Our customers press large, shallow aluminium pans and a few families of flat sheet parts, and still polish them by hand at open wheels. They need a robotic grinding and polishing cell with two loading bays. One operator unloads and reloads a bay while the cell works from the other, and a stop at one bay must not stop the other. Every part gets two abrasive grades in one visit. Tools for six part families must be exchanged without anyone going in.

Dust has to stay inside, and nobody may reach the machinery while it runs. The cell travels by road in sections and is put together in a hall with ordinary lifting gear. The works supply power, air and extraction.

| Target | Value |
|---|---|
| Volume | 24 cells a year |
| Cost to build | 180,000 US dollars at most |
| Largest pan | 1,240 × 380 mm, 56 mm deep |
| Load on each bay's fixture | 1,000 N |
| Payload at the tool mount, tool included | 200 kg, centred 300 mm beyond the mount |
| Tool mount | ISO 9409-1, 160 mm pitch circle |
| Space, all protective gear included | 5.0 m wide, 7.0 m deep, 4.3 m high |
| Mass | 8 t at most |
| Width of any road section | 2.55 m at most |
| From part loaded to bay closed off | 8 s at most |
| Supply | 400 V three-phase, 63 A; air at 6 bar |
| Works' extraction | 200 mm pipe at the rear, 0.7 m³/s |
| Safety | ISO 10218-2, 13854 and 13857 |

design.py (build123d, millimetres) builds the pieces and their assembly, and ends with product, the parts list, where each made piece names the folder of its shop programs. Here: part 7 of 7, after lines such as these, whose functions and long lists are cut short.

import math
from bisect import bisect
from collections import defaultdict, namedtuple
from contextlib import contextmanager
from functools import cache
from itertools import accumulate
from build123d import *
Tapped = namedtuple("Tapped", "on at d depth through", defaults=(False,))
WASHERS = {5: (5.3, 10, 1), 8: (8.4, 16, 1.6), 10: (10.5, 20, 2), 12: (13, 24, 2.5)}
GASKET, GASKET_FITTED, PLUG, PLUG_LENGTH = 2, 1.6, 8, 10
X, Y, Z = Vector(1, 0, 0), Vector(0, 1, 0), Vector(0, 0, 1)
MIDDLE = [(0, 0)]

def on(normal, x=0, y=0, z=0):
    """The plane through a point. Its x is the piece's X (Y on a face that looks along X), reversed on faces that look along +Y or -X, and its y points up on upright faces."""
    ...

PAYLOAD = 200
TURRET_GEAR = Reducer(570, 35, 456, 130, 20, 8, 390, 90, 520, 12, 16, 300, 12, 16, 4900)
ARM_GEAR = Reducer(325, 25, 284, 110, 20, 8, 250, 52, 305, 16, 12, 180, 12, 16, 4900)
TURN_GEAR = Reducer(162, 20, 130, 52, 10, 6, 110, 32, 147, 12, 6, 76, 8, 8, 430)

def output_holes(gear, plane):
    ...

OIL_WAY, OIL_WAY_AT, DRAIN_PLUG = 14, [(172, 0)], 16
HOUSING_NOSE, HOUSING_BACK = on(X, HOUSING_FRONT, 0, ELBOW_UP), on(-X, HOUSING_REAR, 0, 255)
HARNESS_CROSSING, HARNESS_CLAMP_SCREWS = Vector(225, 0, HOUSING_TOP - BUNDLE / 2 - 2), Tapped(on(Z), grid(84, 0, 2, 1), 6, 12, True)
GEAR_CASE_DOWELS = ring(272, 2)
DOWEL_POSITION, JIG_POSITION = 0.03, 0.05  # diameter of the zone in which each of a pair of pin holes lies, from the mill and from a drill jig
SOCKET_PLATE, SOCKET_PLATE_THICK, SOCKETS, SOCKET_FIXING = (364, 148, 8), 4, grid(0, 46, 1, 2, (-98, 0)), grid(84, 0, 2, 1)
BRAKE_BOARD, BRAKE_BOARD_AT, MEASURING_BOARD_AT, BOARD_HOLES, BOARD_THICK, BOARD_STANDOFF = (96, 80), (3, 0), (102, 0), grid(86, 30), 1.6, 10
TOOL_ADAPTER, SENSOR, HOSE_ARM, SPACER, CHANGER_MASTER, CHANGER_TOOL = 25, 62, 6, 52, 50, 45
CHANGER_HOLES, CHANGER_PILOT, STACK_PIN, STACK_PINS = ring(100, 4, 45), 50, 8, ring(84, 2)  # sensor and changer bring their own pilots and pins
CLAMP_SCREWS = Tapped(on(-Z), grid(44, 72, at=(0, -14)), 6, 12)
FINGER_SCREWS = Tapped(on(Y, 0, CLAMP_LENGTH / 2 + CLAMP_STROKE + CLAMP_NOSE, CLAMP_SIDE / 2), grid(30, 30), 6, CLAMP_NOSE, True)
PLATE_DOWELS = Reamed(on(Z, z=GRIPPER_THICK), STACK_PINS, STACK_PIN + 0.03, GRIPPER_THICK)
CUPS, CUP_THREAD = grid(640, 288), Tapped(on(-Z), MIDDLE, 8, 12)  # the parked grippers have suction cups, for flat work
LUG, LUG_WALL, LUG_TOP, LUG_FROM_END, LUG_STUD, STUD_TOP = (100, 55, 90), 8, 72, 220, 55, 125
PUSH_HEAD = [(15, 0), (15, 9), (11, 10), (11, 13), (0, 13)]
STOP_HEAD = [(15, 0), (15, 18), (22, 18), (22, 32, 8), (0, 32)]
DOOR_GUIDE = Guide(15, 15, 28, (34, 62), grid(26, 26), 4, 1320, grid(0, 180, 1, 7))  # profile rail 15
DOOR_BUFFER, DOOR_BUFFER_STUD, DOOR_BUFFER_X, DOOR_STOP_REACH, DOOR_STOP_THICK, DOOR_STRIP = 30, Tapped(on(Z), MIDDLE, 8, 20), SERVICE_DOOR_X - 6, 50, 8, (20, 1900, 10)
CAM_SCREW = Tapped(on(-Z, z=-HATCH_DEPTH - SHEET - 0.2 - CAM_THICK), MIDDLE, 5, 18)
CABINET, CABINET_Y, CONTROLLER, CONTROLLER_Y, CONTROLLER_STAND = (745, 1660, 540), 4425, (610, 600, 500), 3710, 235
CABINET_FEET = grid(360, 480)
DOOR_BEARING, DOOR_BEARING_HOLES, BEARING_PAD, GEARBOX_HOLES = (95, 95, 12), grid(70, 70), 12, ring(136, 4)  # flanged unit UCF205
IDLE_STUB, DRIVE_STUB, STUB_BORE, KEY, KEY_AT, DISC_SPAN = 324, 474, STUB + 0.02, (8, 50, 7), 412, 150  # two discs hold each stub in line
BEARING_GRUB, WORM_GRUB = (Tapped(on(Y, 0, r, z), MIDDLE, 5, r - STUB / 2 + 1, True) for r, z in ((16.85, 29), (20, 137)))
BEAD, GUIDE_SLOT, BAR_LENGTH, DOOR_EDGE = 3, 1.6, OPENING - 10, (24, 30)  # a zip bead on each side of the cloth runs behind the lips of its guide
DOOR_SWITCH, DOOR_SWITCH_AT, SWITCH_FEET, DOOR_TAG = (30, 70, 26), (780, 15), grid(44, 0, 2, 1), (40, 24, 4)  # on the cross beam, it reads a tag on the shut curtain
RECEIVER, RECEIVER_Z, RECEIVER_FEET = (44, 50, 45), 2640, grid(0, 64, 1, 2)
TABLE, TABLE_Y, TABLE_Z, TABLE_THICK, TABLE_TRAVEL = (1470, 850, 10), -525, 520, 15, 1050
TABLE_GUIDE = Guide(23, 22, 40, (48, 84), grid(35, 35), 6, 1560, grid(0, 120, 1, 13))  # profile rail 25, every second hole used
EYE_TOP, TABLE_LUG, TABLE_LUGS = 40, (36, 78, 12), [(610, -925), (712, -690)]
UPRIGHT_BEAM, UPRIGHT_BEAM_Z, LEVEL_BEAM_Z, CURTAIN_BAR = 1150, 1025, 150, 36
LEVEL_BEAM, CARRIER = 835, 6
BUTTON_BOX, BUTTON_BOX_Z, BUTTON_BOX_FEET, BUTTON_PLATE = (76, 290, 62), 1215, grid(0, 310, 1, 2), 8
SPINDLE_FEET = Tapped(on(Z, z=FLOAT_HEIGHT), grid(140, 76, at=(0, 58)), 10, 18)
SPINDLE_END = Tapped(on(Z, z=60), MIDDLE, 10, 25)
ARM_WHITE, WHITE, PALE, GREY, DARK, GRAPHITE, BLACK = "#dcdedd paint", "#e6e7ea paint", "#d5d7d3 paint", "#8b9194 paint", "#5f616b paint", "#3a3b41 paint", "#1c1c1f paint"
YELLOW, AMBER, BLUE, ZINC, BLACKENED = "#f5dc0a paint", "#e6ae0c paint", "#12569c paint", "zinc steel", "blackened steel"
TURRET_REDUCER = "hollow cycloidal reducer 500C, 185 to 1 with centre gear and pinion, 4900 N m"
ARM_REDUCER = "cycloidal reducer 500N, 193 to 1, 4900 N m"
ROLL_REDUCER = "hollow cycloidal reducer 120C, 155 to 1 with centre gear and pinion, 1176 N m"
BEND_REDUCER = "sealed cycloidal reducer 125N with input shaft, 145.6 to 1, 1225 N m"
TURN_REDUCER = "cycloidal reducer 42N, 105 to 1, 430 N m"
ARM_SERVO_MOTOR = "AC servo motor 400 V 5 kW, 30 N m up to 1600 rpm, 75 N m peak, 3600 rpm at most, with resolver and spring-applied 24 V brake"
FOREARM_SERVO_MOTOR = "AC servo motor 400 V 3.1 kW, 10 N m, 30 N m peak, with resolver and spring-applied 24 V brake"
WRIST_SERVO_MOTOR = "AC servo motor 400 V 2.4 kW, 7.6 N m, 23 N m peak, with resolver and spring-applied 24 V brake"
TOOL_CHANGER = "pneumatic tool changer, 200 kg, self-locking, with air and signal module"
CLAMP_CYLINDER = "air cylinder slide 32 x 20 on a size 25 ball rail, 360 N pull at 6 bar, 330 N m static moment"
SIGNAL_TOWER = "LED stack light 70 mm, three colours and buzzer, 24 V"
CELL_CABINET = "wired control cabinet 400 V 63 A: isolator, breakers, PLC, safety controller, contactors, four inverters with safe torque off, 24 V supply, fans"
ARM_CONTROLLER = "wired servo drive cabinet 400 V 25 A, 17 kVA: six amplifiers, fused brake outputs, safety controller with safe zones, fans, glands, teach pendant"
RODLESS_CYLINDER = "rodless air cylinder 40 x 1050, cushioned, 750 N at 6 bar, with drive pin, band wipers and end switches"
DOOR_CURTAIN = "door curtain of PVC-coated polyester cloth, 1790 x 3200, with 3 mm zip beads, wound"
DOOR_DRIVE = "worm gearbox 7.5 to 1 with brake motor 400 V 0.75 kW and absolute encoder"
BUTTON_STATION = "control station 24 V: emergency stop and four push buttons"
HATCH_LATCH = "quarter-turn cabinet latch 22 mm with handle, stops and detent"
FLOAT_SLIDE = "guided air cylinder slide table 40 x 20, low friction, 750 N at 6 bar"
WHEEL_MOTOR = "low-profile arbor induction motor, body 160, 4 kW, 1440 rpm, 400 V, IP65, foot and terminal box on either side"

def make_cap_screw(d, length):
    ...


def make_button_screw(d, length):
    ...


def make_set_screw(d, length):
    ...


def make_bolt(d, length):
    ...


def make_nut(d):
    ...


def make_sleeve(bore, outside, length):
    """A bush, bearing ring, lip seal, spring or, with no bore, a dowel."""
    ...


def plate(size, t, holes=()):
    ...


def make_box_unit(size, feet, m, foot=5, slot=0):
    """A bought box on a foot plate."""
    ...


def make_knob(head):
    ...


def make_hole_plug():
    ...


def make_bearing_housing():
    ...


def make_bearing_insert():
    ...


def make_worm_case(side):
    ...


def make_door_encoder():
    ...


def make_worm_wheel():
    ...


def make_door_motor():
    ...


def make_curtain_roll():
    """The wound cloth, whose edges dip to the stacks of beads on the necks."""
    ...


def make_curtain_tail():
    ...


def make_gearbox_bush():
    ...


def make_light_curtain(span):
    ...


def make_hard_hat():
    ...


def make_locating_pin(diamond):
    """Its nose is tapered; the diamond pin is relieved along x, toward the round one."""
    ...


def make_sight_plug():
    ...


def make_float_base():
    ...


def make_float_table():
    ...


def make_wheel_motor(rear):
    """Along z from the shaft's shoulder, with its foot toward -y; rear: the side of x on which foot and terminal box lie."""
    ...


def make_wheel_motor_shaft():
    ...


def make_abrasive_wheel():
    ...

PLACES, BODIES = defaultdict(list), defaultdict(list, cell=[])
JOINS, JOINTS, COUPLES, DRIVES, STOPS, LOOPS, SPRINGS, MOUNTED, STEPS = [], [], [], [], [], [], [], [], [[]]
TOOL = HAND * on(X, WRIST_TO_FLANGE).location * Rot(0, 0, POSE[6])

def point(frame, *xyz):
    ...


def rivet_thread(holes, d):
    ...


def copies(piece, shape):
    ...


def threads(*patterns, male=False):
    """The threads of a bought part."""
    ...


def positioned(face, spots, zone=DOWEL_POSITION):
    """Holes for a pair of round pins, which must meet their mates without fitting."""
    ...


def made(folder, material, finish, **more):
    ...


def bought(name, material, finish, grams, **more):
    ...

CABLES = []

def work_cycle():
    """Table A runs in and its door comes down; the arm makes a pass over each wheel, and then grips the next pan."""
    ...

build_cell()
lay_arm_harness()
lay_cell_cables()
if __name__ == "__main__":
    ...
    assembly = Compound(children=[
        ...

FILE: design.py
        *copies("Hole plug", make_hole_plug()),  # Hole plug
        *copies("Sight plug", make_sight_plug()),  # Sight plug
        *copies("Curtain roll", make_curtain_roll()),  # Curtain roll
        *copies("Curtain tail", make_curtain_tail()),  # Curtain tail
        *copies("Bearing housing", make_bearing_housing()),  # Bearing housing
        *copies("Bearing insert", make_bearing_insert()),  # Bearing insert
        *copies("Set screw M5x8", make_set_screw(5, 8)),  # Set screw M5x8

        *copies("Parallel key", plate((*KEY[:2], 3.9), KEY[2])),  # Parallel key
        *copies("Door motor", make_door_motor()),  # Door motor
        *copies("Worm wheel", make_worm_wheel()),  # Worm wheel
        *copies("Left worm gearbox", make_worm_case(-1)),  # Left worm gearbox
        *copies("Right worm gearbox", make_worm_case(1)),  # Right worm gearbox
        *copies("Door encoder", make_door_encoder()),  # Door encoder
        *copies("Gearbox bush", make_gearbox_bush()),  # Gearbox bush
        *copies("Door sensing edge", plate((*DOOR_EDGE, 5), BAR_LENGTH)),  # Door sensing edge
        *copies("Edge receiver", make_box_unit(RECEIVER, RECEIVER_FEET, 4)),  # Edge receiver
        *copies("Door switch", make_box_unit(DOOR_SWITCH, SWITCH_FEET, 4)),  # Door switch
        *copies("Door tag", plate(DOOR_TAG, 8)),  # Door tag
        *copies("Upright light curtain", make_light_curtain(UPRIGHT_BEAM)),  # Upright light curtain
        *copies("Upright curtain lens", plate((24, UPRIGHT_BEAM - 40), 3)),  # Upright curtain lens
        *copies("Level light curtain", make_light_curtain(LEVEL_BEAM)),  # Level light curtain
        *copies("Level curtain lens", plate((24, LEVEL_BEAM - 40), 3)),  # Level curtain lens
        *copies("Button box", make_box_unit(BUTTON_BOX, BUTTON_BOX_FEET, 5)),  # Button box
        *copies("Box stop button", make_knob(STOP_HEAD)),  # Box stop button
        *copies("Box push button", make_knob(PUSH_HEAD)),  # Box push button
        *copies("Hard hat", make_hard_hat()),  # Hard hat
        *copies("Float base", make_float_base()),  # Float base
        *copies("Float table", make_float_table()),  # Float table
        *copies("Wheel motor", make_wheel_motor(1)),  # Wheel motor
        *copies("Upper wheel motor", make_wheel_motor(-1)),  # Upper wheel motor
        *copies("Wheel motor shaft", make_wheel_motor_shaft()),  # Wheel motor shaft
        *copies("Abrasive wheel", make_abrasive_wheel()),  # Abrasive wheel
        *copies("Set screw M8x10", make_set_screw(PLUG, PLUG_LENGTH)),  # Set screw M8x10
        *copies("Set screw M16x16", make_set_screw(DRAIN_PLUG, DRAIN_PLUG)),  # Set screw M16x16
        *copies("Washer M8", make_sleeve(*WASHERS[8])),  # Washer M8
        *copies("Washer M5", make_sleeve(*WASHERS[5])),  # Washer M5
        *copies("Washer M10", make_sleeve(*WASHERS[10])),  # Washer M10
        *copies("Washer M12", make_sleeve(*WASHERS[12])),  # Washer M12
        *copies("Bolt M16x40", make_bolt(16, 40)),  # Bolt M16x40
        *copies("Bolt M16x70", make_bolt(16, 70)),  # Bolt M16x70
        *copies("Bolt M24x70", make_bolt(24, 70)),  # Bolt M24x70
        *copies("Button screw M5x16", make_button_screw(5, 16)),  # Button screw M5x16
        *copies("Button screw M6x12", make_button_screw(6, 12)),  # Button screw M6x12
        *copies("Cap screw M3x6", make_cap_screw(3, 6)),  # Cap screw M3x6
        *copies("Cap screw M4x8", make_cap_screw(4, 8)),  # Cap screw M4x8
        *copies("Cap screw M4x10", make_cap_screw(4, 10)),  # Cap screw M4x10
        *copies("Cap screw M4x16", make_cap_screw(4, 16)),  # Cap screw M4x16
        *copies("Cap screw M5x12", make_cap_screw(5, 12)),  # Cap screw M5x12
        *copies("Cap screw M5x20", make_cap_screw(5, 20)),  # Cap screw M5x20
        *copies("Cap screw M5x25", make_cap_screw(5, 25)),  # Cap screw M5x25
        *copies("Cap screw M6x12", make_cap_screw(6, 12)),  # Cap screw M6x12
        *copies("Cap screw M6x16", make_cap_screw(6, 16)),  # Cap screw M6x16
        *copies("Cap screw M6x20", make_cap_screw(6, 20)),  # Cap screw M6x20
        *copies("Cap screw M6x30", make_cap_screw(6, 30)),  # Cap screw M6x30
        *copies("Cap screw M6x55", make_cap_screw(6, 55)),  # Cap screw M6x55
        *copies("Cap screw M6x65", make_cap_screw(6, 65)),  # Cap screw M6x65
        *copies("Cap screw M8x10", make_cap_screw(8, 10)),  # Cap screw M8x10
        *copies("Cap screw M8x20", make_cap_screw(8, 20)),  # Cap screw M8x20
        *copies("Cap screw M8x25", make_cap_screw(8, 25)),  # Cap screw M8x25
        *copies("Cap screw M8x30", make_cap_screw(8, 30)),  # Cap screw M8x30
        *copies("Cap screw M8x40", make_cap_screw(8, 40)),  # Cap screw M8x40
        *copies("Cap screw M8x50", make_cap_screw(8, 50)),  # Cap screw M8x50
        *copies("Cap screw M8x60", make_cap_screw(8, 60)),  # Cap screw M8x60
        *copies("Cap screw M10x25", make_cap_screw(10, 25)),  # Cap screw M10x25
        *copies("Cap screw M10x40", make_cap_screw(10, 40)),  # Cap screw M10x40
        *copies("Cap screw M10x80", make_cap_screw(10, 80)),  # Cap screw M10x80
        *copies("Cap screw M10x110", make_cap_screw(10, 110)),  # Cap screw M10x110
        *copies("Cap screw M12x25", make_cap_screw(12, 25)),  # Cap screw M12x25
        *copies("Cap screw M12x30", make_cap_screw(12, 30)),  # Cap screw M12x30
        *copies("Cap screw M12x40", make_cap_screw(12, 40)),  # Cap screw M12x40
        *copies("Cap screw M12x70", make_cap_screw(12, 70)),  # Cap screw M12x70
        *copies("Cap screw M12x90", make_cap_screw(12, 90)),  # Cap screw M12x90
        *copies("Cap screw M16x55", make_cap_screw(16, 55)),  # Cap screw M16x55
        *copies("Cap screw M20x55", make_cap_screw(20, 55)),  # Cap screw M20x55
        *copies("Cap screw M20x110", make_cap_screw(20, 110)),  # Cap screw M20x110
        *copies("Nut M5", make_nut(5)),  # Nut M5
        *copies("Nut M10", make_nut(10)),  # Nut M10
        *copies("Nut M16", make_nut(16)),  # Nut M16
        *copies("Dowel 5x20", make_sleeve(0, 5, 20)),  # Dowel 5x20
        *copies("Dowel 10x30", make_sleeve(0, 10, 30)),  # Dowel 10x30
        *copies("Dowel 12x40", make_sleeve(0, 12, 40)),  # Dowel 12x40
        *copies("Dowel 12x80", make_sleeve(0, 12, 80)),  # Dowel 12x80
        *copies("Round locating pin", make_locating_pin(False)),  # Round locating pin
        *copies("Diamond locating pin", make_locating_pin(True)),  # Diamond locating pin
    ])
    product = {
        "name": "Robotic grinding and polishing cell",
        "yearly": 24,
        "pieces": {
            "Arm base": made("arm_base", "ductile iron", ARM_WHITE),
            "Turning frame": made("turning_frame", "ductile iron", ARM_WHITE),
            "Lower arm": made("lower_arm", "ductile iron", ARM_WHITE),
            "Arm housing": made("arm_housing", "ductile iron", ARM_WHITE),
            "Forearm": made("forearm", "ductile iron", ARM_WHITE),
            "Wrist housing": made("wrist_housing", "aluminium A356", ARM_WHITE),
            "Tilt housing": made("tilt_housing", "ductile iron", ARM_WHITE),
            "Wrist cover": made("wrist_cover", "aluminium A356", ARM_WHITE),
            "Motor cap": made("motor_cap", "aluminium A356", ARM_WHITE),
            "Gear case": made("gear_case", "steel C45", ARM_WHITE),
            "Motor adapter": made("motor_adapter", "steel C45", ARM_WHITE),
            "Tool flange": made("tool_flange", "steel C45", BLACKENED),
            "Trunnion": made("trunnion", "steel C45", BLACKENED),
            "Motor plate": made("motor_plate", "mild steel S235", ZINC),
            "Hub cover": made("hub_cover", "aluminium 5052-H32", ARM_WHITE),
            "Housing cover": made("housing_cover", "aluminium 5052-H32", ARM_WHITE),
            "Stop pin": made("stop_pin", "alloy steel 42CrMo4", ARM_WHITE),
            "Stop block": made("stop_block", "structural steel S355", ARM_WHITE),
            "Cradle": made("cradle", "structural steel S355", ARM_WHITE),
            "Cradle pin": made("cradle_pin", "alloy steel 42CrMo4", ZINC),
            "Clevis pin": made("clevis_pin", "alloy steel 42CrMo4", ZINC),
            "Balancer tube": made("balancer_tube", "structural steel S355", ARM_WHITE),
            "Balancer boss": made("balancer_boss", "structural steel S355", ARM_WHITE),
            "Balancer head": made("balancer_head", "structural steel S355", ARM_WHITE),
            "Balancer lid": made("balancer_lid", "mild steel S235", ARM_WHITE),
            "Balancer piston": made("balancer_piston", "steel C45", BLACKENED),
            "Spring guide": made("spring_guide", "acetal (POM)", "black plastic"),
            "Balancer rod": made("balancer_rod", "steel C45", "chrome"),
            "Clevis": made("clevis", "steel C45", ARM_WHITE),
            "Socket plate": made("socket_plate", "mild steel S235", ARM_WHITE),
            "Button cover": made("button_cover", "aluminium 5052-H32", ARM_WHITE),
            "Button gasket": made("button_gasket", "rubber NBR", "black rubber"),
            "Socket gasket": made("socket_gasket", "rubber NBR", "black rubber"),
            "Wrist gasket": made("wrist_gasket", "rubber NBR", "black rubber"),
            "Motor cap gasket": made("motor_cap_gasket", "rubber NBR", "black rubber"),
            "Brake release board": made("brake_release_board", "FR4", "green plastic"),
            "Hose saddle": made("hose_saddle", "mild steel S235", ZINC),
            "Tool adapter": made("tool_adapter", "aluminium 6061-T6", BLACK),
            "Hose arm": made("hose_arm", "mild steel S235", BLACK),
            "Tool spacer": made("tool_spacer", "aluminium 6061-T6", BLACK),
            "Gripper plate": made("gripper_plate", "aluminium 6061-T6", BLACK),
            "Finger": made("finger", "stainless steel 304", "stainless steel"),
            "Jaw": made("jaw", "aluminium 6061-T6", "black anodised aluminium"),
            "Side skid": made("side_skid", "mild steel S235", DARK),
            "Door skid": made("door_skid", "mild steel S235", DARK),
            "Cross tube": made("cross_tube", "mild steel S235", DARK),
            "Deck plate": made("deck_plate", "mild steel S235", DARK),
            "Plinth deck": made("plinth_deck", "mild steel S235", DARK),
            "Station deck": made("station_deck", "mild steel S235", DARK),
            "Sole bar": made("sole_bar", "mild steel S235", DARK),
            "Tread cover": made("tread_cover", "mild steel S235", DARK),
            "Tread post": made("tread_post", "mild steel S235", DARK),
            "Corner post": made("corner_post", "mild steel S235", DARK),
            "Recess post": made("recess_post", "mild steel S235", DARK),
            "Wall rail": made("wall_rail", "mild steel S235", DARK),
            "Door rail tube": made("door_rail_tube", "mild steel S235", DARK),
            "Front top rail": made("front_top_rail", "mild steel S235", DARK),
            "Rear top rail": made("rear_top_rail", "mild steel S235", DARK),
            "Portal post": made("portal_post", "mild steel S235", DARK),
            "Cross beam": made("cross_beam", "mild steel S235", PALE),
            "Sill duct": made("sill_duct", "steel DC01", PALE),
            "Apron": made("apron", "steel DC01", PALE),
            "Right apron": made("right_apron", "steel DC01", GRAPHITE),
            "Header panel": made("header_panel", "steel DC01", DARK),
            "Centre strip": made("centre_strip", "steel DC01", PALE),
            "Wall panel": made("wall_panel", "steel DC01", PALE),
            "Band panel": made("band_panel", "steel DC01", PALE),
            "Right band panel": made("right_band_panel", "steel DC01", PALE),
            "Left band panel": made("left_band_panel", "steel DC01", PALE),
            "Hatch panel": made("hatch_panel", "steel DC01", PALE),
            "Hatch": made("hatch", "steel DC01", PALE),
            "Air box": made("air_box", "steel DC01", PALE),
            "Window panel": made("window_panel", "steel DC01", PALE),
            "Niche panel": made("niche_panel", "steel DC01", PALE),
            "Niche": made("niche", "steel DC01", PALE),
            "Door header": made("door_header", "steel DC01", PALE),
            "Door jamb": made("door_jamb", "steel DC01", PALE),
            "Service door": made("service_door", "steel DC01", PALE),
            "Door stop": made("door_stop", "mild steel S235", DARK),
            "Door foot guide": made("door_foot_guide", "mild steel S235", DARK),
            "Foot guide spacer": made("foot_guide_spacer", "mild steel S235", DARK),
            "Lock plate": made("lock_plate", "mild steel S235", PALE),
            "Door handle": made("door_handle", "mild steel S235", BLACK),
            "Window frame": made("window_frame", "steel DC01", AMBER),
            "Small window frame": made("small_window_frame", "steel DC01", AMBER),
            "Window pane": made("window_pane", "PC", "clear"),
            "Small window pane": made("small_window_pane", "PC", "clear"),
            "Rear panel": made("rear_panel", "steel DC01", PALE),
            "Duct panel": made("duct_panel", "steel DC01", PALE),
            "Rear band panel": made("rear_band_panel", "steel DC01", PALE),
            "Recess back": made("recess_back", "steel DC01", PALE),
            "Recess side": made("recess_side", "steel DC01", PALE),
            "Recess roof": made("recess_roof", "steel DC01", PALE),
            "Shelf": made("shelf", "steel DC01", PALE),
            "Controller stand": made("controller_stand", "steel DC01", PALE),
            "Anchor bracket": made("anchor_bracket", "mild steel S235", AMBER),
            "Module tie": made("module_tie", "mild steel S235", DARK),
            "Levelling lug": made("levelling_lug", "structural steel S355", DARK),
            "Lamp bracket": made("lamp_bracket", "steel DC01", DARK),
            "Upper post": made("upper_post", "mild steel S235", DARK),
            "Lantern post": made("lantern_post", "mild steel S235", DARK),
            "Eave rail": made("eave_rail", "mild steel S235", DARK),
            "Roof tube": made("roof_tube", "mild steel S235", DARK),
            "Upper front panel": made("upper_front_panel", "steel DC01", DARK),
            "Upper rib": made("upper_rib", "mild steel S235", DARK),
            "Upper rear panel": made("upper_rear_panel", "steel DC01", DARK),
            "Upper back panel": made("upper_back_panel", "steel DC01", DARK),
            "Roof sheet": made("roof_sheet", "steel DC01", DARK),
            "Lantern side": made("lantern_side", "steel DC01", DARK),
            "Lantern cover": made("lantern_cover", "steel DC01", DARK),
            "Left door post": made("left_door_post", "aluminium 6063-T6", WHITE),
            "Right door post": made("right_door_post", "aluminium 6063-T6", WHITE),
            "Curtain guide": made("curtain_guide", "PVC", "black plastic"),
            "Door hood": made("door_hood", "steel DC01", WHITE),
            "Hood end": made("hood_end", "mild steel S235", WHITE),
            "Bearing pad": made("bearing_pad", "mild steel S235", WHITE),
            "Roller tube": made("roller_tube", "mild steel S235", GREY),
            "Roller neck": made("roller_neck", "mild steel S235", GREY),
            "Roller disc": made("roller_disc", "mild steel S235", GREY),
            "Idle stub": made("idle_stub", "structural steel S355", GREY),
            "Drive stub": made("drive_stub", "structural steel S355", GREY),
            "Bottom bar": made("bottom_bar", "aluminium 6063-T6", AMBER),
            "Bar slider": made("bar_slider", "acetal (POM)", "black plastic"),
            "Table cheek": made("table_cheek", "mild steel S235", GRAPHITE),
            "Table bulkhead": made("table_bulkhead", "mild steel S235", GRAPHITE),
            "Table foot": made("table_foot", "mild steel S235", GRAPHITE),
            "Table pad": made("table_pad", "mild steel S235", DARK),
            "Table bed": made("table_bed", "mild steel S235", GRAPHITE),
            "Table skirt": made("table_skirt", "mild steel S235", GRAPHITE),
            "Table plate": made("table_plate", "aluminium 6061-T6", BLACK),
            "Runner": made("runner", "aluminium 6061-T6", BLACK),
            "Drive plate": made("drive_plate", "steel C45", BLACKENED),
            "Nest": made("nest", "acetal (POM)", "black plastic"),
            "Rest block": made("rest_block", "aluminium 6061-T6", BLACK),
            "Dust shield": made("dust_shield", "stainless steel 304", "stainless steel"),
            "Guard front post": made("guard_front_post", "mild steel S235", YELLOW),
            "Guard rear post": made("guard_rear_post", "mild steel S235", YELLOW),
            "Guard top rail": made("guard_top_rail", "mild steel S235", YELLOW),
            "Guard rail": made("guard_rail", "mild steel S235", YELLOW),
            "Guard cap": made("guard_cap", "steel DC01", YELLOW),
            "Kick plate": made("kick_plate", "steel DC01", YELLOW),
            "Guard foot": made("guard_foot", "mild steel S235", YELLOW),
            "Guard gusset": made("guard_gusset", "mild steel S235", YELLOW),
            "Curtain carrier": made("curtain_carrier", "mild steel S235", YELLOW),
            "Button box plate": made("button_box_plate", "mild steel S235", YELLOW),
            "Hat hook": made("hat_hook", "mild steel S235", YELLOW),
            "Plinth foot": made("plinth_foot", "mild steel S235", GRAPHITE),
            "Plinth wall": made("plinth_wall", "mild steel S235", GRAPHITE),
            "Plinth top": made("plinth_top", "mild steel S235", GRAPHITE),
            "Valve stand foot": made("valve_stand_foot", "mild steel S235", GRAPHITE),
            "Valve stand leg": made("valve_stand_leg", "mild steel S235", GRAPHITE),
            "Valve shelf": made("valve_shelf", "mild steel S235", GRAPHITE),
            "Valve hood": made("valve_hood", "steel DC01", AMBER),
            "Valve hood end": made("valve_hood_end", "steel DC01", AMBER),
            "Station foot": made("station_foot", "mild steel S235", BLUE),
            "Station column": made("station_column", "mild steel S235", BLUE),
            "Column cap": made("column_cap", "steel DC01", BLUE),
            "Dust box": made("dust_box", "steel DC01", BLUE),
            "Dust box lid": made("dust_box_lid", "steel DC01", BLUE),
            "Dust box side": made("dust_box_side", "steel DC01", BLUE),
            "Grit chute": made("grit_chute", "mild steel S235", GRAPHITE),
            "Clean-out cover": made("clean_out_cover", "steel DC01", BLUE),
            "Clean-out gasket": made("clean_out_gasket", "rubber NBR", "black rubber"),
            "Grit tray": made("grit_tray", "steel DC01", ZINC),
            "Spark shield": made("spark_shield", "steel DC01", GREY),
            "Head shelf": made("head_shelf", "mild steel S235", BLUE),
            "Shelf gusset": made("shelf_gusset", "mild steel S235", BLUE),
            "Wheel arbor": made("wheel_arbor", "steel C45", BLACKENED),
            "Wheel flange": made("wheel_flange", "aluminium 6061-T6", "aluminium"),
            "Extraction duct": made("extraction_duct", "mild steel S235", GREY),
            "Rack rail": made("wall_rail", "mild steel S235", PALE),
            "Rack upright": made("rack_upright", "mild steel S235", PALE),
            "Rack peg": made("rack_peg", "steel C45", BLACKENED),
            "Hose gallows": made("guard_top_rail", "mild steel S235", BLACK),
            "Gallows stem": made("gallows_stem", "mild steel S235", BLACK),
            "Turret reducer case": bought(TURRET_REDUCER, "alloy steel 42CrMo4", ARM_WHITE, 48100),
            "Turret reducer carrier": bought(TURRET_REDUCER, "alloy steel 42CrMo4", "steel", 71500, threads=threads(output_holes(TURRET_GEAR, on(Z, z=TURRET_GEAR.length)))),
            "Turret main bearing": bought(TURRET_REDUCER, "bearing steel 100Cr6", "ground steel", 4550),
            "Turret lip seal": bought(TURRET_REDUCER, "rubber FKM", "#6b3b22 rubber", 110),
            "Turret reducer O-ring": bought(TURRET_REDUCER, "rubber NBR", "black rubber", 9),
            "Arm reducer case": bought(ARM_REDUCER, "alloy steel 42CrMo4", ARM_WHITE, 18500),
            "Arm reducer carrier": bought(ARM_REDUCER, "alloy steel 42CrMo4", "steel", 27500, threads=threads(output_holes(ARM_GEAR, on(Z, z=ARM_GEAR.length)))),
            "Arm main bearing": bought(ARM_REDUCER, "bearing steel 100Cr6", "ground steel", 1750),
            "Arm lip seal": bought(ARM_REDUCER, "rubber FKM", "#6b3b22 rubber", 70),
            "Arm reducer O-ring": bought(ARM_REDUCER, "rubber NBR", "black rubber", 5),
            "Roll reducer case": bought(ROLL_REDUCER, "alloy steel 42CrMo4", ARM_WHITE, 6290),
            "Roll reducer carrier": bought(ROLL_REDUCER, "alloy steel 42CrMo4", "steel", 9350),
            "Roll main bearing": bought(ROLL_REDUCER, "bearing steel 100Cr6", "ground steel", 595),
            "Roll lip seal": bought(ROLL_REDUCER, "rubber FKM", "#6b3b22 rubber", 35),
            "Roll reducer O-ring": bought(ROLL_REDUCER, "rubber NBR", "black rubber", 3),
            "Bend reducer case": bought(BEND_REDUCER, "alloy steel 42CrMo4", ARM_WHITE, 5180),
            "Bend reducer carrier": bought(BEND_REDUCER, "alloy steel 42CrMo4", "steel", 7700),
            "Bend main bearing": bought(BEND_REDUCER, "bearing steel 100Cr6", "ground steel", 490),
            "Bend lip seal": bought(BEND_REDUCER, "rubber FKM", "#6b3b22 rubber", 35),
            "Bend reducer O-ring": bought(BEND_REDUCER, "rubber NBR", "black rubber", 3),
            "Turn reducer case": bought(TURN_REDUCER, "alloy steel 42CrMo4", ARM_WHITE, 2220),
            "Turn reducer carrier": bought(TURN_REDUCER, "alloy steel 42CrMo4", "steel", 3300, threads=threads(output_holes(TURN_GEAR, on(Z, z=TURN_GEAR.length)))),
            "Turn main bearing": bought(TURN_REDUCER, "bearing steel 100Cr6", "ground steel", 210),
            "Turn lip seal": bought(TURN_REDUCER, "rubber FKM", "#6b3b22 rubber", 35),
            "Turn reducer O-ring": bought(TURN_REDUCER, "rubber NBR", "black rubber", 3),
            "Turret centre gear": bought(TURRET_REDUCER, "case-hardening steel 16MnCr5", "ground steel", 11000),
            "Roll centre gear": bought(ROLL_REDUCER, "case-hardening steel 16MnCr5", "ground steel", 1200),
            "Turret pinion": bought(TURRET_REDUCER, "case-hardening steel 16MnCr5", "ground steel", 950),
            "Roll pinion": bought(ROLL_REDUCER, "case-hardening steel 16MnCr5", "ground steel", 280),
            "Shoulder input gear": bought(ARM_REDUCER, "case-hardening steel 16MnCr5", "ground steel", 3800),
            "Elbow input gear": bought(ARM_REDUCER, "case-hardening steel 16MnCr5", "ground steel", 4800),
            "Bend input shaft": bought(BEND_REDUCER, "case-hardening steel 16MnCr5", "ground steel", 220),
            "Turn input gear": bought(TURN_REDUCER, "case-hardening steel 16MnCr5", "ground steel", 270),
            "Arm servo housing": bought(ARM_SERVO_MOTOR, "aluminium", ARM_WHITE, 7000),
            "Arm servo rotor": bought(ARM_SERVO_MOTOR, "steel C45", "steel", 6500),
            "Arm servo stator": bought(ARM_SERVO_MOTOR, "electrical steel M270-35A", "copper", 10000),
            "Arm servo brake": bought(ARM_SERVO_MOTOR, "steel C45", BLACKENED, 3000),
            "Arm servo resolver": bought(ARM_SERVO_MOTOR, "electrical steel M270-35A", "brass", 500),
            "Arm servo O-ring": bought(ARM_SERVO_MOTOR, "rubber NBR", "black rubber", 2),
            "Forearm servo housing": bought(FOREARM_SERVO_MOTOR, "aluminium", ARM_WHITE, 2200),
            "Forearm servo rotor": bought(FOREARM_SERVO_MOTOR, "steel C45", "steel", 2100),
            "Forearm servo stator": bought(FOREARM_SERVO_MOTOR, "electrical steel M270-35A", "copper", 3700),
            "Forearm servo brake": bought(FOREARM_SERVO_MOTOR, "steel C45", BLACKENED, 1000),
            "Forearm servo resolver": bought(FOREARM_SERVO_MOTOR, "electrical steel M270-35A", "brass", 200),
            "Forearm servo O-ring": bought(FOREARM_SERVO_MOTOR, "rubber NBR", "black rubber", 2),
            "Wrist servo housing": bought(WRIST_SERVO_MOTOR, "aluminium", ARM_WHITE, 2000),
            "Wrist servo rotor": bought(WRIST_SERVO_MOTOR, "steel C45", "steel", 1800),
            "Wrist servo stator": bought(WRIST_SERVO_MOTOR, "electrical steel M270-35A", "copper", 3100),
            "Wrist servo brake": bought(WRIST_SERVO_MOTOR, "steel C45", BLACKENED, 900),
            "Wrist servo resolver": bought(WRIST_SERVO_MOTOR, "electrical steel M270-35A", "brass", 200),
            "Wrist servo O-ring": bought(WRIST_SERVO_MOTOR, "rubber NBR", "black rubber", 2),
            "Cheek bearing outer ring": bought("ball bearing 6016-2RS C3, 80 x 125 x 22", "bearing steel 100Cr6", "ground steel", 560),
            "Cheek bearing inner ring": bought("ball bearing 6016-2RS C3, 80 x 125 x 22", "bearing steel 100Cr6", "ground steel", 310),
            "Motor pulley": bought("timing pulley HTD 5M, 32 teeth, flanged, bore 19, keyway", "steel C45", BLACKENED, 390),
            "Reducer pulley": bought("timing pulley HTD 5M, 40 teeth, no flanges, bore 19, keyway", "steel C45", BLACKENED, 620),
            "Wrist belt": bought("timing belt HTD 5M, 25 wide, endless, 780 long", "rubber CR", "black rubber", 75),
            "Ear bush": bought("wrapped bush 30 x 34 x 44, PTFE lined", "phosphor bronze", "bronze", 70),
            "Pivot bush": bought("wrapped bush 30 x 34 x 20, PTFE lined", "phosphor bronze", "bronze", 32),
            "Rod bush": bought("wrapped bush 40 x 44 x 50, PTFE lined", "phosphor bronze", "bronze", 105),
            "Rod wiper": bought("metal-cased rod wiper 40 x 50 x 7, NBR", "rubber NBR", "black rubber", 14),
            "Piston guide ring": bought("piston guide ring 260 x 250 x 15, bronze-filled PTFE", "PTFE", "#6b4a2b plastic", 190),
            "Outer balancer spring": bought("hot-coiled compression spring, right hand, wire 26, 254 outside, 11 active coils, ground ends, shot peened, free length 950, 34.4 N/mm", "spring steel", BLACKENED, 37300),
            "Inner balancer spring": bought("hot-coiled compression spring, left hand, wire 20, 194 outside, 13.5 active coils, ground ends, shot peened, free length 890, 22.1 N/mm", "spring steel", BLACKENED, 20300),
            "Turret tube seal": bought("radial lip seal DIN 3760 A, 100 x 120 x 12, NBR", "rubber NBR", "black rubber", 75),
            "Roll tube seal": bought("radial lip seal DIN 3760 A, 55 x 70 x 8, NBR", "rubber NBR", "black rubber", 23),
            "Turret dust bush": bought("split foam cable bush for a 90 bore, 108 free", "foam", "black rubber", 25),
            "Roll dust bush": bought("split foam cable bush for a 45 bore, 54 free", "foam", "black rubber", 6),
            "Harness bush": bought("split rubber cable bush 46 for a 64 bore, 40 long, 68 free", "rubber NBR", "black rubber", 80),
            "Rivet nut M8": bought("blind rivet nut M8, small countersunk head, sheet 3-5.5, steel", "zinc steel", ZINC, 6, threads=threads(rivet_thread(MIDDLE, 8))),
            "Rivet nut M12": bought("blind rivet nut M12, small countersunk head, sheet 3.5-6, steel", "zinc steel", ZINC, 15, threads=threads(rivet_thread(MIDDLE, 12))),
            "Grommet": bought("snap-in rubber cable grommet for a 30 mm hole in 2 mm sheet, bore 24", "rubber", "black rubber", 4, flexible=True),
            "Air box edging": bought("rubber grommet strip for 2 mm sheet, 280 long", "rubber", "black rubber", 12, flexible=True),
            "Recess edging": bought("rubber grommet strip for 2 mm sheet, 985 long", "rubber", "black rubber", 42, flexible=True),
            "Earth terminal": bought("crimp ring terminal M8, bare, 10 mm2", "copper", "tin", 4),
            "Levelling foot": bought("steel levelling foot M16 x 100, base 64, 2500 kg", "zinc steel", ZINC, 440, threads=threads(Tapped(on(Z, z=STUD_TOP), MIDDLE, 16, 100), male=True)),
            "Guard lock": bought("magnetic guard lock switch 24 V, 1000 N, two safety outputs, with escape release", "aluminium", "#c8231c plastic", 620),
            "Lock armature": bought("coded armature for a guard lock, on rubber mounts that give 2 mm", "steel C45", ZINC, 300),
            "Arm buffer": bought("polyurethane stop buffer 62 x 62 x 24 on a steel plate", "polyurethane", "black plastic", 160),
            "Stop sleeve": bought("polyurethane buffer sleeve 39 x 51 x 50, 90 Shore A, stretched on a 40 pin", "polyurethane", "#dcdedd plastic", 52),
            "Stop pad": bought("polyurethane buffer pad 40 x 20 x 10, 90 Shore A", "polyurethane", "black plastic", 10),
            "Arm stop pad": bought("polyurethane buffer pad 70 x 35 x 15, 90 Shore A", "polyurethane", "black plastic", 45),
            "Harness socket": bought("keyed modular connector with hood, gasket and gland: 400 V 70 A, signal and air contacts", "aluminium", GREY, 380),
            "Standoff": bought("hexagon standoff M3 x 10, male and female", "brass", "brass", 2, threads=threads(Tapped(on(Z, z=BOARD_STANDOFF), MIDDLE, 3, 7)) + threads(Tapped(on(Z), MIDDLE, 3, SOCKET_PLATE_THICK), male=True)),
            "Measuring board": bought("resolver measuring module, 6 channels, 24 V, with protected backup cell", "FR4", "green plastic", 110),
            "Hose retractor": bought("sprung hose retractor for conduit 54, 350 stroke", "PA6", "black plastic", 5500),
            "Junction box": bought("junction box for tool air and signals, IP67", "aluminium", GREY, 2200),
            "Force sensor": bought("six-axis force and torque sensor, 7200 N, 1400 N m, fivefold overload, 24 V", "stainless steel", GRAPHITE, 9000, threads=threads(Tapped(on(Z, z=SENSOR), CHANGER_HOLES, 10, 24))),
            "Changer master": bought(TOOL_CHANGER, "aluminium", "#b3a38a paint", 2600),
            "Changer tool side": bought(TOOL_CHANGER, "aluminium", "aluminium", 1500, threads=threads(Tapped(on(Z, z=CHANGER_TOOL), CHANGER_HOLES, 10, 24))),
            "Hose clamp": bought("conduit holder for conduit 54", "PA6", "black plastic", 140),
            "Harness clamp": bought("two-part cable clamp 46, rubber lined, with M6 inserts", "PA6", "black plastic", 70, threads=threads(HARNESS_CLAMP_SCREWS)),
            "Valve box": bought("valve box, two 5/3 valves, each with regulator and check valves, and a vacuum ejector, 24 V", "aluminium", WHITE, 900),
            "Suction cup": bought("bellows suction cup 60 on an aluminium fitting M8 with side port", "aluminium", "black rubber", 45, threads=threads(CUP_THREAD)),
            "Clamp cylinder": bought(CLAMP_CYLINDER, "aluminium", "aluminium", 1050, threads=threads(CLAMP_SCREWS)),
            "Clamp slide": bought(CLAMP_CYLINDER, "steel C45", "aluminium", 590, threads=threads(FINGER_SCREWS)),
            "Roof lamp": bought("LED machine lamp 24 V 40 W, IP67, with slotted feet", "PC", "white plastic", 1500),
            "Guard mesh": bought("welded steel wire mesh, 3 wire, 40 pitch, 900 x 1480", "mild steel S235", YELLOW, 3900),
            "Window mesh": bought("welded steel wire mesh, 1.5 wire, 40 pitch, 512 x 802", "mild steel S235", AMBER, 300),
            "Small window mesh": bought("welded steel wire mesh, 1.5 wire, 40 pitch, 512 x 547", "mild steel S235", AMBER, 210),
            "Pane spacer": bought("steel spacer sleeve 5.3 x 8 x 4", "zinc steel", ZINC, 1),
            "Air service unit": bought("air service unit G1/2: filter, regulator, safe exhaust valve 24 V", "aluminium", GREY, 3200),
            "Valve terminal": bought("valve terminal, four 5/3 and two proportional valves, eight inputs, 24 V", "aluminium", GREY, 3600),
            "Float regulator": bought("twin pilot-operated precision air regulator G1/4, relieving", "aluminium", "black anodised aluminium", 600),
            "Lubricator": bought("central lubrication pump 24 V, 4 l tank", "PC", "#d9dcdc plastic", 4200),
            "Grease divider": bought("progressive grease divider, four outlets", "zinc steel", ZINC, 330),
            "Stop button": bought("emergency stop button 22 mm, two break contacts", "PA6", "#c8231c plastic", 70, threads=threads(Tapped(on(Z), MIDDLE, 22, 14), male=True)),
            "Push button": bought("push button 22 mm, 24 V", "PA6", "#9a9da0 plastic", 35, threads=threads(Tapped(on(Z), MIDDLE, 22, 14), male=True)),
            "Hatch lock": bought(HATCH_LATCH, "zinc", "chrome", 140, threads=threads(Tapped(on(Z), MIDDLE, 22, 14), male=True)),
            "Hatch handle": bought(HATCH_LATCH, "zinc", "chrome", 65, threads=threads(CAM_SCREW)),
            "Hatch cam": bought("flat latch tongue 47, square 7", "zinc steel", ZINC, 24),
            "Hinge pin half": bought("weld-on lift-off hinge 12 x 80, pin half with stop", "mild steel S235", PALE, 90),
            "Hinge socket half": bought("weld-on lift-off hinge 12 x 80, socket half", "mild steel S235", PALE, 28),
            "Device nut": bought("ring nut M22 x 1 for panel devices", "PA6", "black plastic", 3, threads=threads(Tapped(on(Z, z=6), MIDDLE, 22, 6))),
            "Stack light pole": bought(SIGNAL_TOWER, "PC", "#45474d plastic", 300, threads=threads(Tapped(on(Z), MIDDLE, 22, 14), male=True)),
            "Stack light green": bought(SIGNAL_TOWER, "PC", "#2f8a35 plastic", 80),
            "Stack light amber": bought(SIGNAL_TOWER, "PC", "#ffb81c plastic", 80),
            "Stack light red": bought(SIGNAL_TOWER, "PC", "#d62a20 plastic", 80),
            "Stack light buzzer": bought(SIGNAL_TOWER, "PC", "#45474d plastic", 70),
            "Cell cabinet": bought(CELL_CABINET, "steel DC01", PALE, 190000, threads=threads(Tapped(on(-Z, -CABINET[2] / 2), CABINET_FEET, 8, 20))),
            "Cabinet isolator": bought(CELL_CABINET, "PA6", "#45474d plastic", 200),
            "Cabinet screen": bought(CELL_CABINET, "glass", "#7fa8a8 plastic", 900),
            "Cabinet handle": bought(CELL_CABINET, "zinc", BLACK, 250),
            "Cabinet green lamp": bought(CELL_CABINET, "PA6", "#1f9a6a plastic", 35),
            "Cabinet red lamp": bought(CELL_CABINET, "PA6", "#d62a20 plastic", 35),
            "Cabinet button": bought(CELL_CABINET, "PA6", "#2a2b2e plastic", 35),
            "Arm controller": bought(ARM_CONTROLLER, "steel DC01", "#c3c6c8 paint", 110000, threads=threads(Tapped(on(-Z, -CONTROLLER[2] / 2), CABINET_FEET, 8, 20))),
            "Controller switch panel": bought(ARM_CONTROLLER, "ABS", "#2a2b2e plastic", 600),
            "Teach pendant": bought(ARM_CONTROLLER, "ABS", "#2a2b2e plastic", 1300),
            "Pendant lead hook": bought(ARM_CONTROLLER, "PA6", "#9a9da0 plastic", 40),
            "Door buffer": bought("rubber buffer 30 x 30 with one stud M8 x 20, 55 Shore A", "rubber NR", "black rubber", 40, threads=threads(DOOR_BUFFER_STUD, male=True)),
            "Door edge strip": bought("self-adhesive rubber buffer strip 20 x 10, 1900 long, 60 Shore A", "rubber EPDM", "black rubber", 450),
            "Door rail": bought("profile rail and carriage 15, standard, 1320 long, 11.4 kN", "bearing steel", "ground steel", 1910),
            "Door carriage": bought("profile rail and carriage 15, standard, 1320 long, 11.4 kN", "bearing steel", "ground steel", 180, threads=threads(Tapped(on(Z, z=DOOR_GUIDE.total), DOOR_GUIDE.holes, DOOR_GUIDE.m, 2 * DOOR_GUIDE.m))),
            "Table rail": bought("profile rail and carriage 25, standard, 1560 long, 26.5 kN, with cover strip, double wipers, metal scrapers and side grease port", "bearing steel", "ground steel", 5000),
            "Table carriage": bought("profile rail and carriage 25, standard, 1560 long, 26.5 kN, with cover strip, double wipers, metal scrapers and side grease port", "bearing steel", "ground steel", 510, threads=threads(Tapped(on(Z, z=TABLE_GUIDE.total), TABLE_GUIDE.holes, TABLE_GUIDE.m, 2 * TABLE_GUIDE.m))),
            "Rodless cylinder": bought(RODLESS_CYLINDER, "aluminium", "aluminium", 7200),
            "Rodless slider": bought(RODLESS_CYLINDER, "aluminium", "aluminium", 960),
            "Table sensing edge": bought("pressure-sensitive safety edge 40 x 20, 1740 long, self-adhesive, 8k2", "rubber EPDM", "black rubber", 800),
            "Eye bolt": bought("long eye bolt M10 x 130", "stainless steel 304", "stainless steel", 145, threads=threads(Tapped(on(Z, z=EYE_TOP), MIDDLE, 10, 65), male=True)),
            "Table lug": bought("flat lifting eye 36 x 78 on an M10 stud", "steel C45", BLACKENED, 240, threads=threads(Tapped(on(Z), MIDDLE, 10, TABLE_THICK - 1), male=True)),
            "Workpiece": bought("pressed aluminium pan 1240 x 380, to be polished", "aluminium", "aluminium", 2700, prop=True),
            "Hole plug": bought("snap-in hole plug 25", "PA6", "black plastic", 3),
            "Sight plug": bought("push-in rubber plug for a 130 hole, 132 free, conductive", "rubber NBR", "black rubber", 85),
            "Curtain roll": bought(DOOR_CURTAIN, "fabric", "#b9bbbf plastic", 5200),
            "Curtain tail": bought(DOOR_CURTAIN, "fabric", "#b9bbbf plastic", 300),
            "Bearing housing": bought("ball bearing in a square cast flange, bore 25, 70 bolt square, grub screw lock", "cast iron", "green paint", 745),
            "Bearing insert": bought("ball bearing in a square cast flange, bore 25, 70 bolt square, grub screw lock", "bearing steel 100Cr6", "bright steel", 86, threads=threads(BEARING_GRUB)),
            "Set screw M5x8": {"bought": "ISO4026 M5x8"},
            "Parallel key": bought("parallel key DIN 6885 A 8 x 7 x 50", "steel C45", "steel", 21),
            "Door motor": bought(DOOR_DRIVE, "aluminium", "#8fa5b5 paint", 12000),
            "Worm wheel": bought(DOOR_DRIVE, "steel C45", "steel", 560, threads=threads(WORM_GRUB)),
            "Left worm gearbox": bought(DOOR_DRIVE, "aluminium", BLACK, 3400, threads=threads(Tapped(on(-Z), GEARBOX_HOLES, 8, 12))),
            "Right worm gearbox": bought(DOOR_DRIVE, "aluminium", BLACK, 3400, threads=threads(Tapped(on(-Z), GEARBOX_HOLES, 8, 12))),
            "Door encoder": bought(DOOR_DRIVE, "ABS", "#f2b826 plastic", 250),
            "Gearbox bush": bought("collared rubber bush 8 x 16 x 3 on a steel sleeve", "rubber NR", "black rubber", 3),
            "Door sensing edge": bought("pressure-sensitive safety edge 24 x 30, 1750 long, self-adhesive, with cell and radio transmitter", "rubber EPDM", "black rubber", 900),
            "Edge receiver": bought("safety radio receiver for a sensing edge, 24 V, two outputs", "ABS", "white plastic", 120),
            "Door switch": bought("coded RFID safety switch 24 V, two safety outputs, 15 range, with junction ports", "PBT", "black plastic", 90),
            "Door tag": bought("coded RFID tag 40 x 24 x 8", "PBT", "black plastic", 10),
            "Upright light curtain": bought("safety light curtain type 4, 24 V, 1100 field, on swivel feet", "aluminium", YELLOW, 1500),
            "Upright curtain lens": bought("safety light curtain type 4, 24 V, 1100 field, on swivel feet", "acrylic", "black plastic", 90),
            "Level light curtain": bought("safety light curtain type 4, 24 V, 790 field, on swivel feet", "aluminium", YELLOW, 1100),
            "Level curtain lens": bought("safety light curtain type 4, 24 V, 790 field, on swivel feet", "acrylic", "black plastic", 90),

            "Button box": bought(BUTTON_STATION, "ABS", "#e4e2da plastic", 520),
            "Box stop button": bought(BUTTON_STATION, "PA6", "#c8231c plastic", 70),
            "Box push button": bought(BUTTON_STATION, "PA6", "#c4c7cc plastic", 35),
            "Hard hat": bought("hard hat EN 397", "HDPE", "#f0e21e plastic", 350, prop=True),
            "Float base": bought(FLOAT_SLIDE, "aluminium", "aluminium", 4500),
            "Float table": bought(FLOAT_SLIDE, "steel C45", "steel", 6000, threads=threads(SPINDLE_FEET)),
            "Wheel motor": bought(WHEEL_MOTOR, "aluminium", "#1d3a33 paint", 27000),
            "Upper wheel motor": bought(WHEEL_MOTOR, "aluminium", "#1d3a33 paint", 27000),
            "Wheel motor shaft": bought(WHEEL_MOTOR, "steel C45", "steel", 3300, threads=threads(SPINDLE_END)),
            "Abrasive wheel": bought("non-woven nylon abrasive wheel 280 x 90 x 50, on a hard core with two drive holes", "PA6", "#0f4a3c plastic", 3200),
            "Set screw M8x10": {"bought": "ISO4026 M8x10"},
            "Set screw M16x16": {"bought": "ISO4026 M16x16"},
            "Washer M8": {"bought": "ISO7089 M8"},
            "Washer M5": {"bought": "ISO7089 M5"},
            "Washer M10": {"bought": "ISO7089 M10"},
            "Washer M12": {"bought": "ISO7089 M12"},
            "Bolt M16x40": {"bought": "ISO4017 M16x40"},
            "Bolt M16x70": {"bought": "ISO4017 M16x70"},
            "Bolt M24x70": {"bought": "ISO4017 M24x70"},
            "Button screw M5x16": {"bought": "ISO7380 M5x16"},
            "Button screw M6x12": {"bought": "ISO7380 M6x12"},
            "Cap screw M3x6": {"bought": "ISO4762 M3x6"},
            "Cap screw M4x8": {"bought": "ISO4762 M4x8"},
            "Cap screw M4x10": {"bought": "ISO4762 M4x10"},
            "Cap screw M4x16": {"bought": "ISO4762 M4x16"},
            "Cap screw M5x12": {"bought": "ISO4762 M5x12"},
            "Cap screw M5x20": {"bought": "ISO4762 M5x20"},
            "Cap screw M5x25": {"bought": "ISO4762 M5x25"},
            "Cap screw M6x12": {"bought": "ISO4762 M6x12"},
            "Cap screw M6x16": {"bought": "ISO4762 M6x16"},
            "Cap screw M6x20": {"bought": "ISO4762 M6x20"},
            "Cap screw M6x30": {"bought": "ISO4762 M6x30"},
            "Cap screw M6x55": {"bought": "ISO4762 M6x55"},
            "Cap screw M6x65": {"bought": "ISO4762 M6x65"},
            "Cap screw M8x10": {"bought": "ISO4762 M8x10"},
            "Cap screw M8x20": {"bought": "ISO4762 M8x20"},
            "Cap screw M8x25": {"bought": "ISO4762 M8x25"},
            "Cap screw M8x30": {"bought": "ISO4762 M8x30"},
            "Cap screw M8x40": {"bought": "ISO4762 M8x40"},
            "Cap screw M8x50": {"bought": "ISO4762 M8x50"},
            "Cap screw M8x60": {"bought": "ISO4762 M8x60"},
            "Cap screw M10x25": {"bought": "ISO4762 M10x25"},
            "Cap screw M10x40": {"bought": "ISO4762 M10x40"},
            "Cap screw M10x80": {"bought": "ISO4762 M10x80"},
            "Cap screw M10x110": {"bought": "ISO4762 M10x110"},
            "Cap screw M12x25": {"bought": "ISO4762 M12x25"},
            "Cap screw M12x30": {"bought": "ISO4762 M12x30"},
            "Cap screw M12x40": {"bought": "ISO4762 M12x40"},
            "Cap screw M12x70": {"bought": "ISO4762 M12x70"},
            "Cap screw M12x90": {"bought": "ISO4762 M12x90"},
            "Cap screw M16x55": {"bought": "ISO4762 M16x55"},
            "Cap screw M20x55": {"bought": "ISO4762 M20x55"},
            "Cap screw M20x110": {"bought": "ISO4762 M20x110"},
            "Nut M5": {"bought": "ISO4032 M5"},
            "Nut M10": {"bought": "ISO4032 M10"},
            "Nut M16": {"bought": "ISO4032 M16"},
            "Dowel 5x20": {"bought": "ISO2338 5x20"},
            "Dowel 10x30": {"bought": "ISO2338 10x30"},
            "Dowel 12x40": {"bought": "ISO2338 12x40"},
            "Dowel 12x80": bought("hardened pull-out dowel pin ISO 8735, 12 m6 x 80", "tool steel", "ground steel", 71),
            "Round locating pin": bought("locating pin 20 g6, shank r6, round, taper nose, hardened", "tool steel", "ground steel", 120),
            "Diamond locating pin": bought("locating pin 20 g6, shank r6, diamond, taper nose, hardened", "tool steel", "ground steel", 100),
        },
        "bodies": BODIES,
        "joins": JOINS,  # welds are MIG: all round at the tubes, stitched along the sheets
        # The ranges are the arm's own. In the cabin the controller keeps it off walls, roof and racks, within the slack of the tool hose, and the hose arm off the wrist.
        # Past these ranges, axes 1, 2, 3 and 5 meet buffered stops.
        "joints": JOINTS,
        "stops": STOPS,
        "loops": LOOPS,
        "couples": COUPLES,
        "springs": SPRINGS,
        # The arm's 200 kg are all that its flange carries, the gripper included. They ask 4500 N m of axis 3, at most 4550 of axis 2 (near 20 degrees of lean; at full reach
        # the balancer takes 7300 of 10900), and tilt the bearings of reducer 4 with 3500 N m of the 3920 allowed. Rated torque is for holding and slow work, not at top speed.
        "drives": DRIVES,
        "tools": [{"on": "Tool flange-1", "at": point(TOOL, 0, 0, 300), "payload_kg": PAYLOAD}],
        # 400 V three-phase, 63 A, from the works' mains to the isolator of the cell cabinet, which feeds:
        #   the arm controller, 25 A. Its amplifiers give 18 A (45 A peak) to motors 1 to 3 and 7 A (21 A peak) to motors 4 to 6, through the 24 mm floor cable and the 70 A socket;
        #   two inverters of 8.5 A for the wheel motors, and two of 2.2 A with brake and encoder terminals for the door motors, each through its own 11 mm cable.
        # Earth: a core in every motor cable, and a 10 mm2 wire from the cabinet's earth bar to a screw of its own on each of the four modules.
        # 24 V, 10 A, fused, from the arm controller through the 14 mm floor cable: brake release board (six brakes of 1 A), measuring board (six resolvers), force sensor,
        #   tool changer and gripper valves. One hybrid cable to each servo motor holds its phases, brake pair and resolver pairs.
        # 24 V, 20 A, from the cell cabinet, one fused cable each: PLC outputs to valve terminal, air service unit, lubricator, two lamps and stack light; PLC inputs from the
        #   push buttons and, through the valve terminal, the tables' end switches. The safety controller has two channels and three circuits:
        #   the cell: both stop buttons and the guard lock drop the contactors of all drives and exhaust the air;
        #   each bay: its four light curtains and the sensing edges of its door and table stop that door (safe torque off, brake) and that table (its valve's own supply), and nothing else.
        #   Each door switch goes on to the arm controller's safe zones: unless that door is proved shut the arm is barred from its bay, and the arm stops if that bay's curtains are broken too.
        # The brake buttons have 24 V only while the controller's release key is turned, with the drives off; in work the brakes hang on its two brake contacts in series.
        # Air, 6 bar: works' supply, air service unit, valve terminal, and from there to both table cylinders, both wheel floats and the gripper.
        "cables": CABLES,
        "order": STEPS[0],  # screws are class 12.9 in iron and steel, and tightened as 8.8 on or into aluminium; on arm, gripper, tables, doors and wheels they go in with threadlocker, and the reducers' output faces with liquid gasket
        "tolerances": {"Arm housing": positioned(HOUSING_NOSE, GEAR_CASE_DOWELS), "Gear case": positioned(on(-Z), GEAR_CASE_DOWELS), "Gripper plate": positioned(PLATE_DOWELS.on, STACK_PINS, JIG_POSITION),
                       "together": [["Stop block", "Turning frame"]]},
        "show": work_cycle(),
        "spec": {"grams": 7000000, "volts": 400, "watts": 18000, "mates": [["Tool flange-1", "PCD 160"]]},
        "carries": [{"on": [f"Table plate-{k}"], "newtons": 1000} for k in (1, 2)],
        "stands": False,
        "mounted": MOUNTED,  # levelled, grouted and anchored on site; the floor anchors aren't drawn
    }
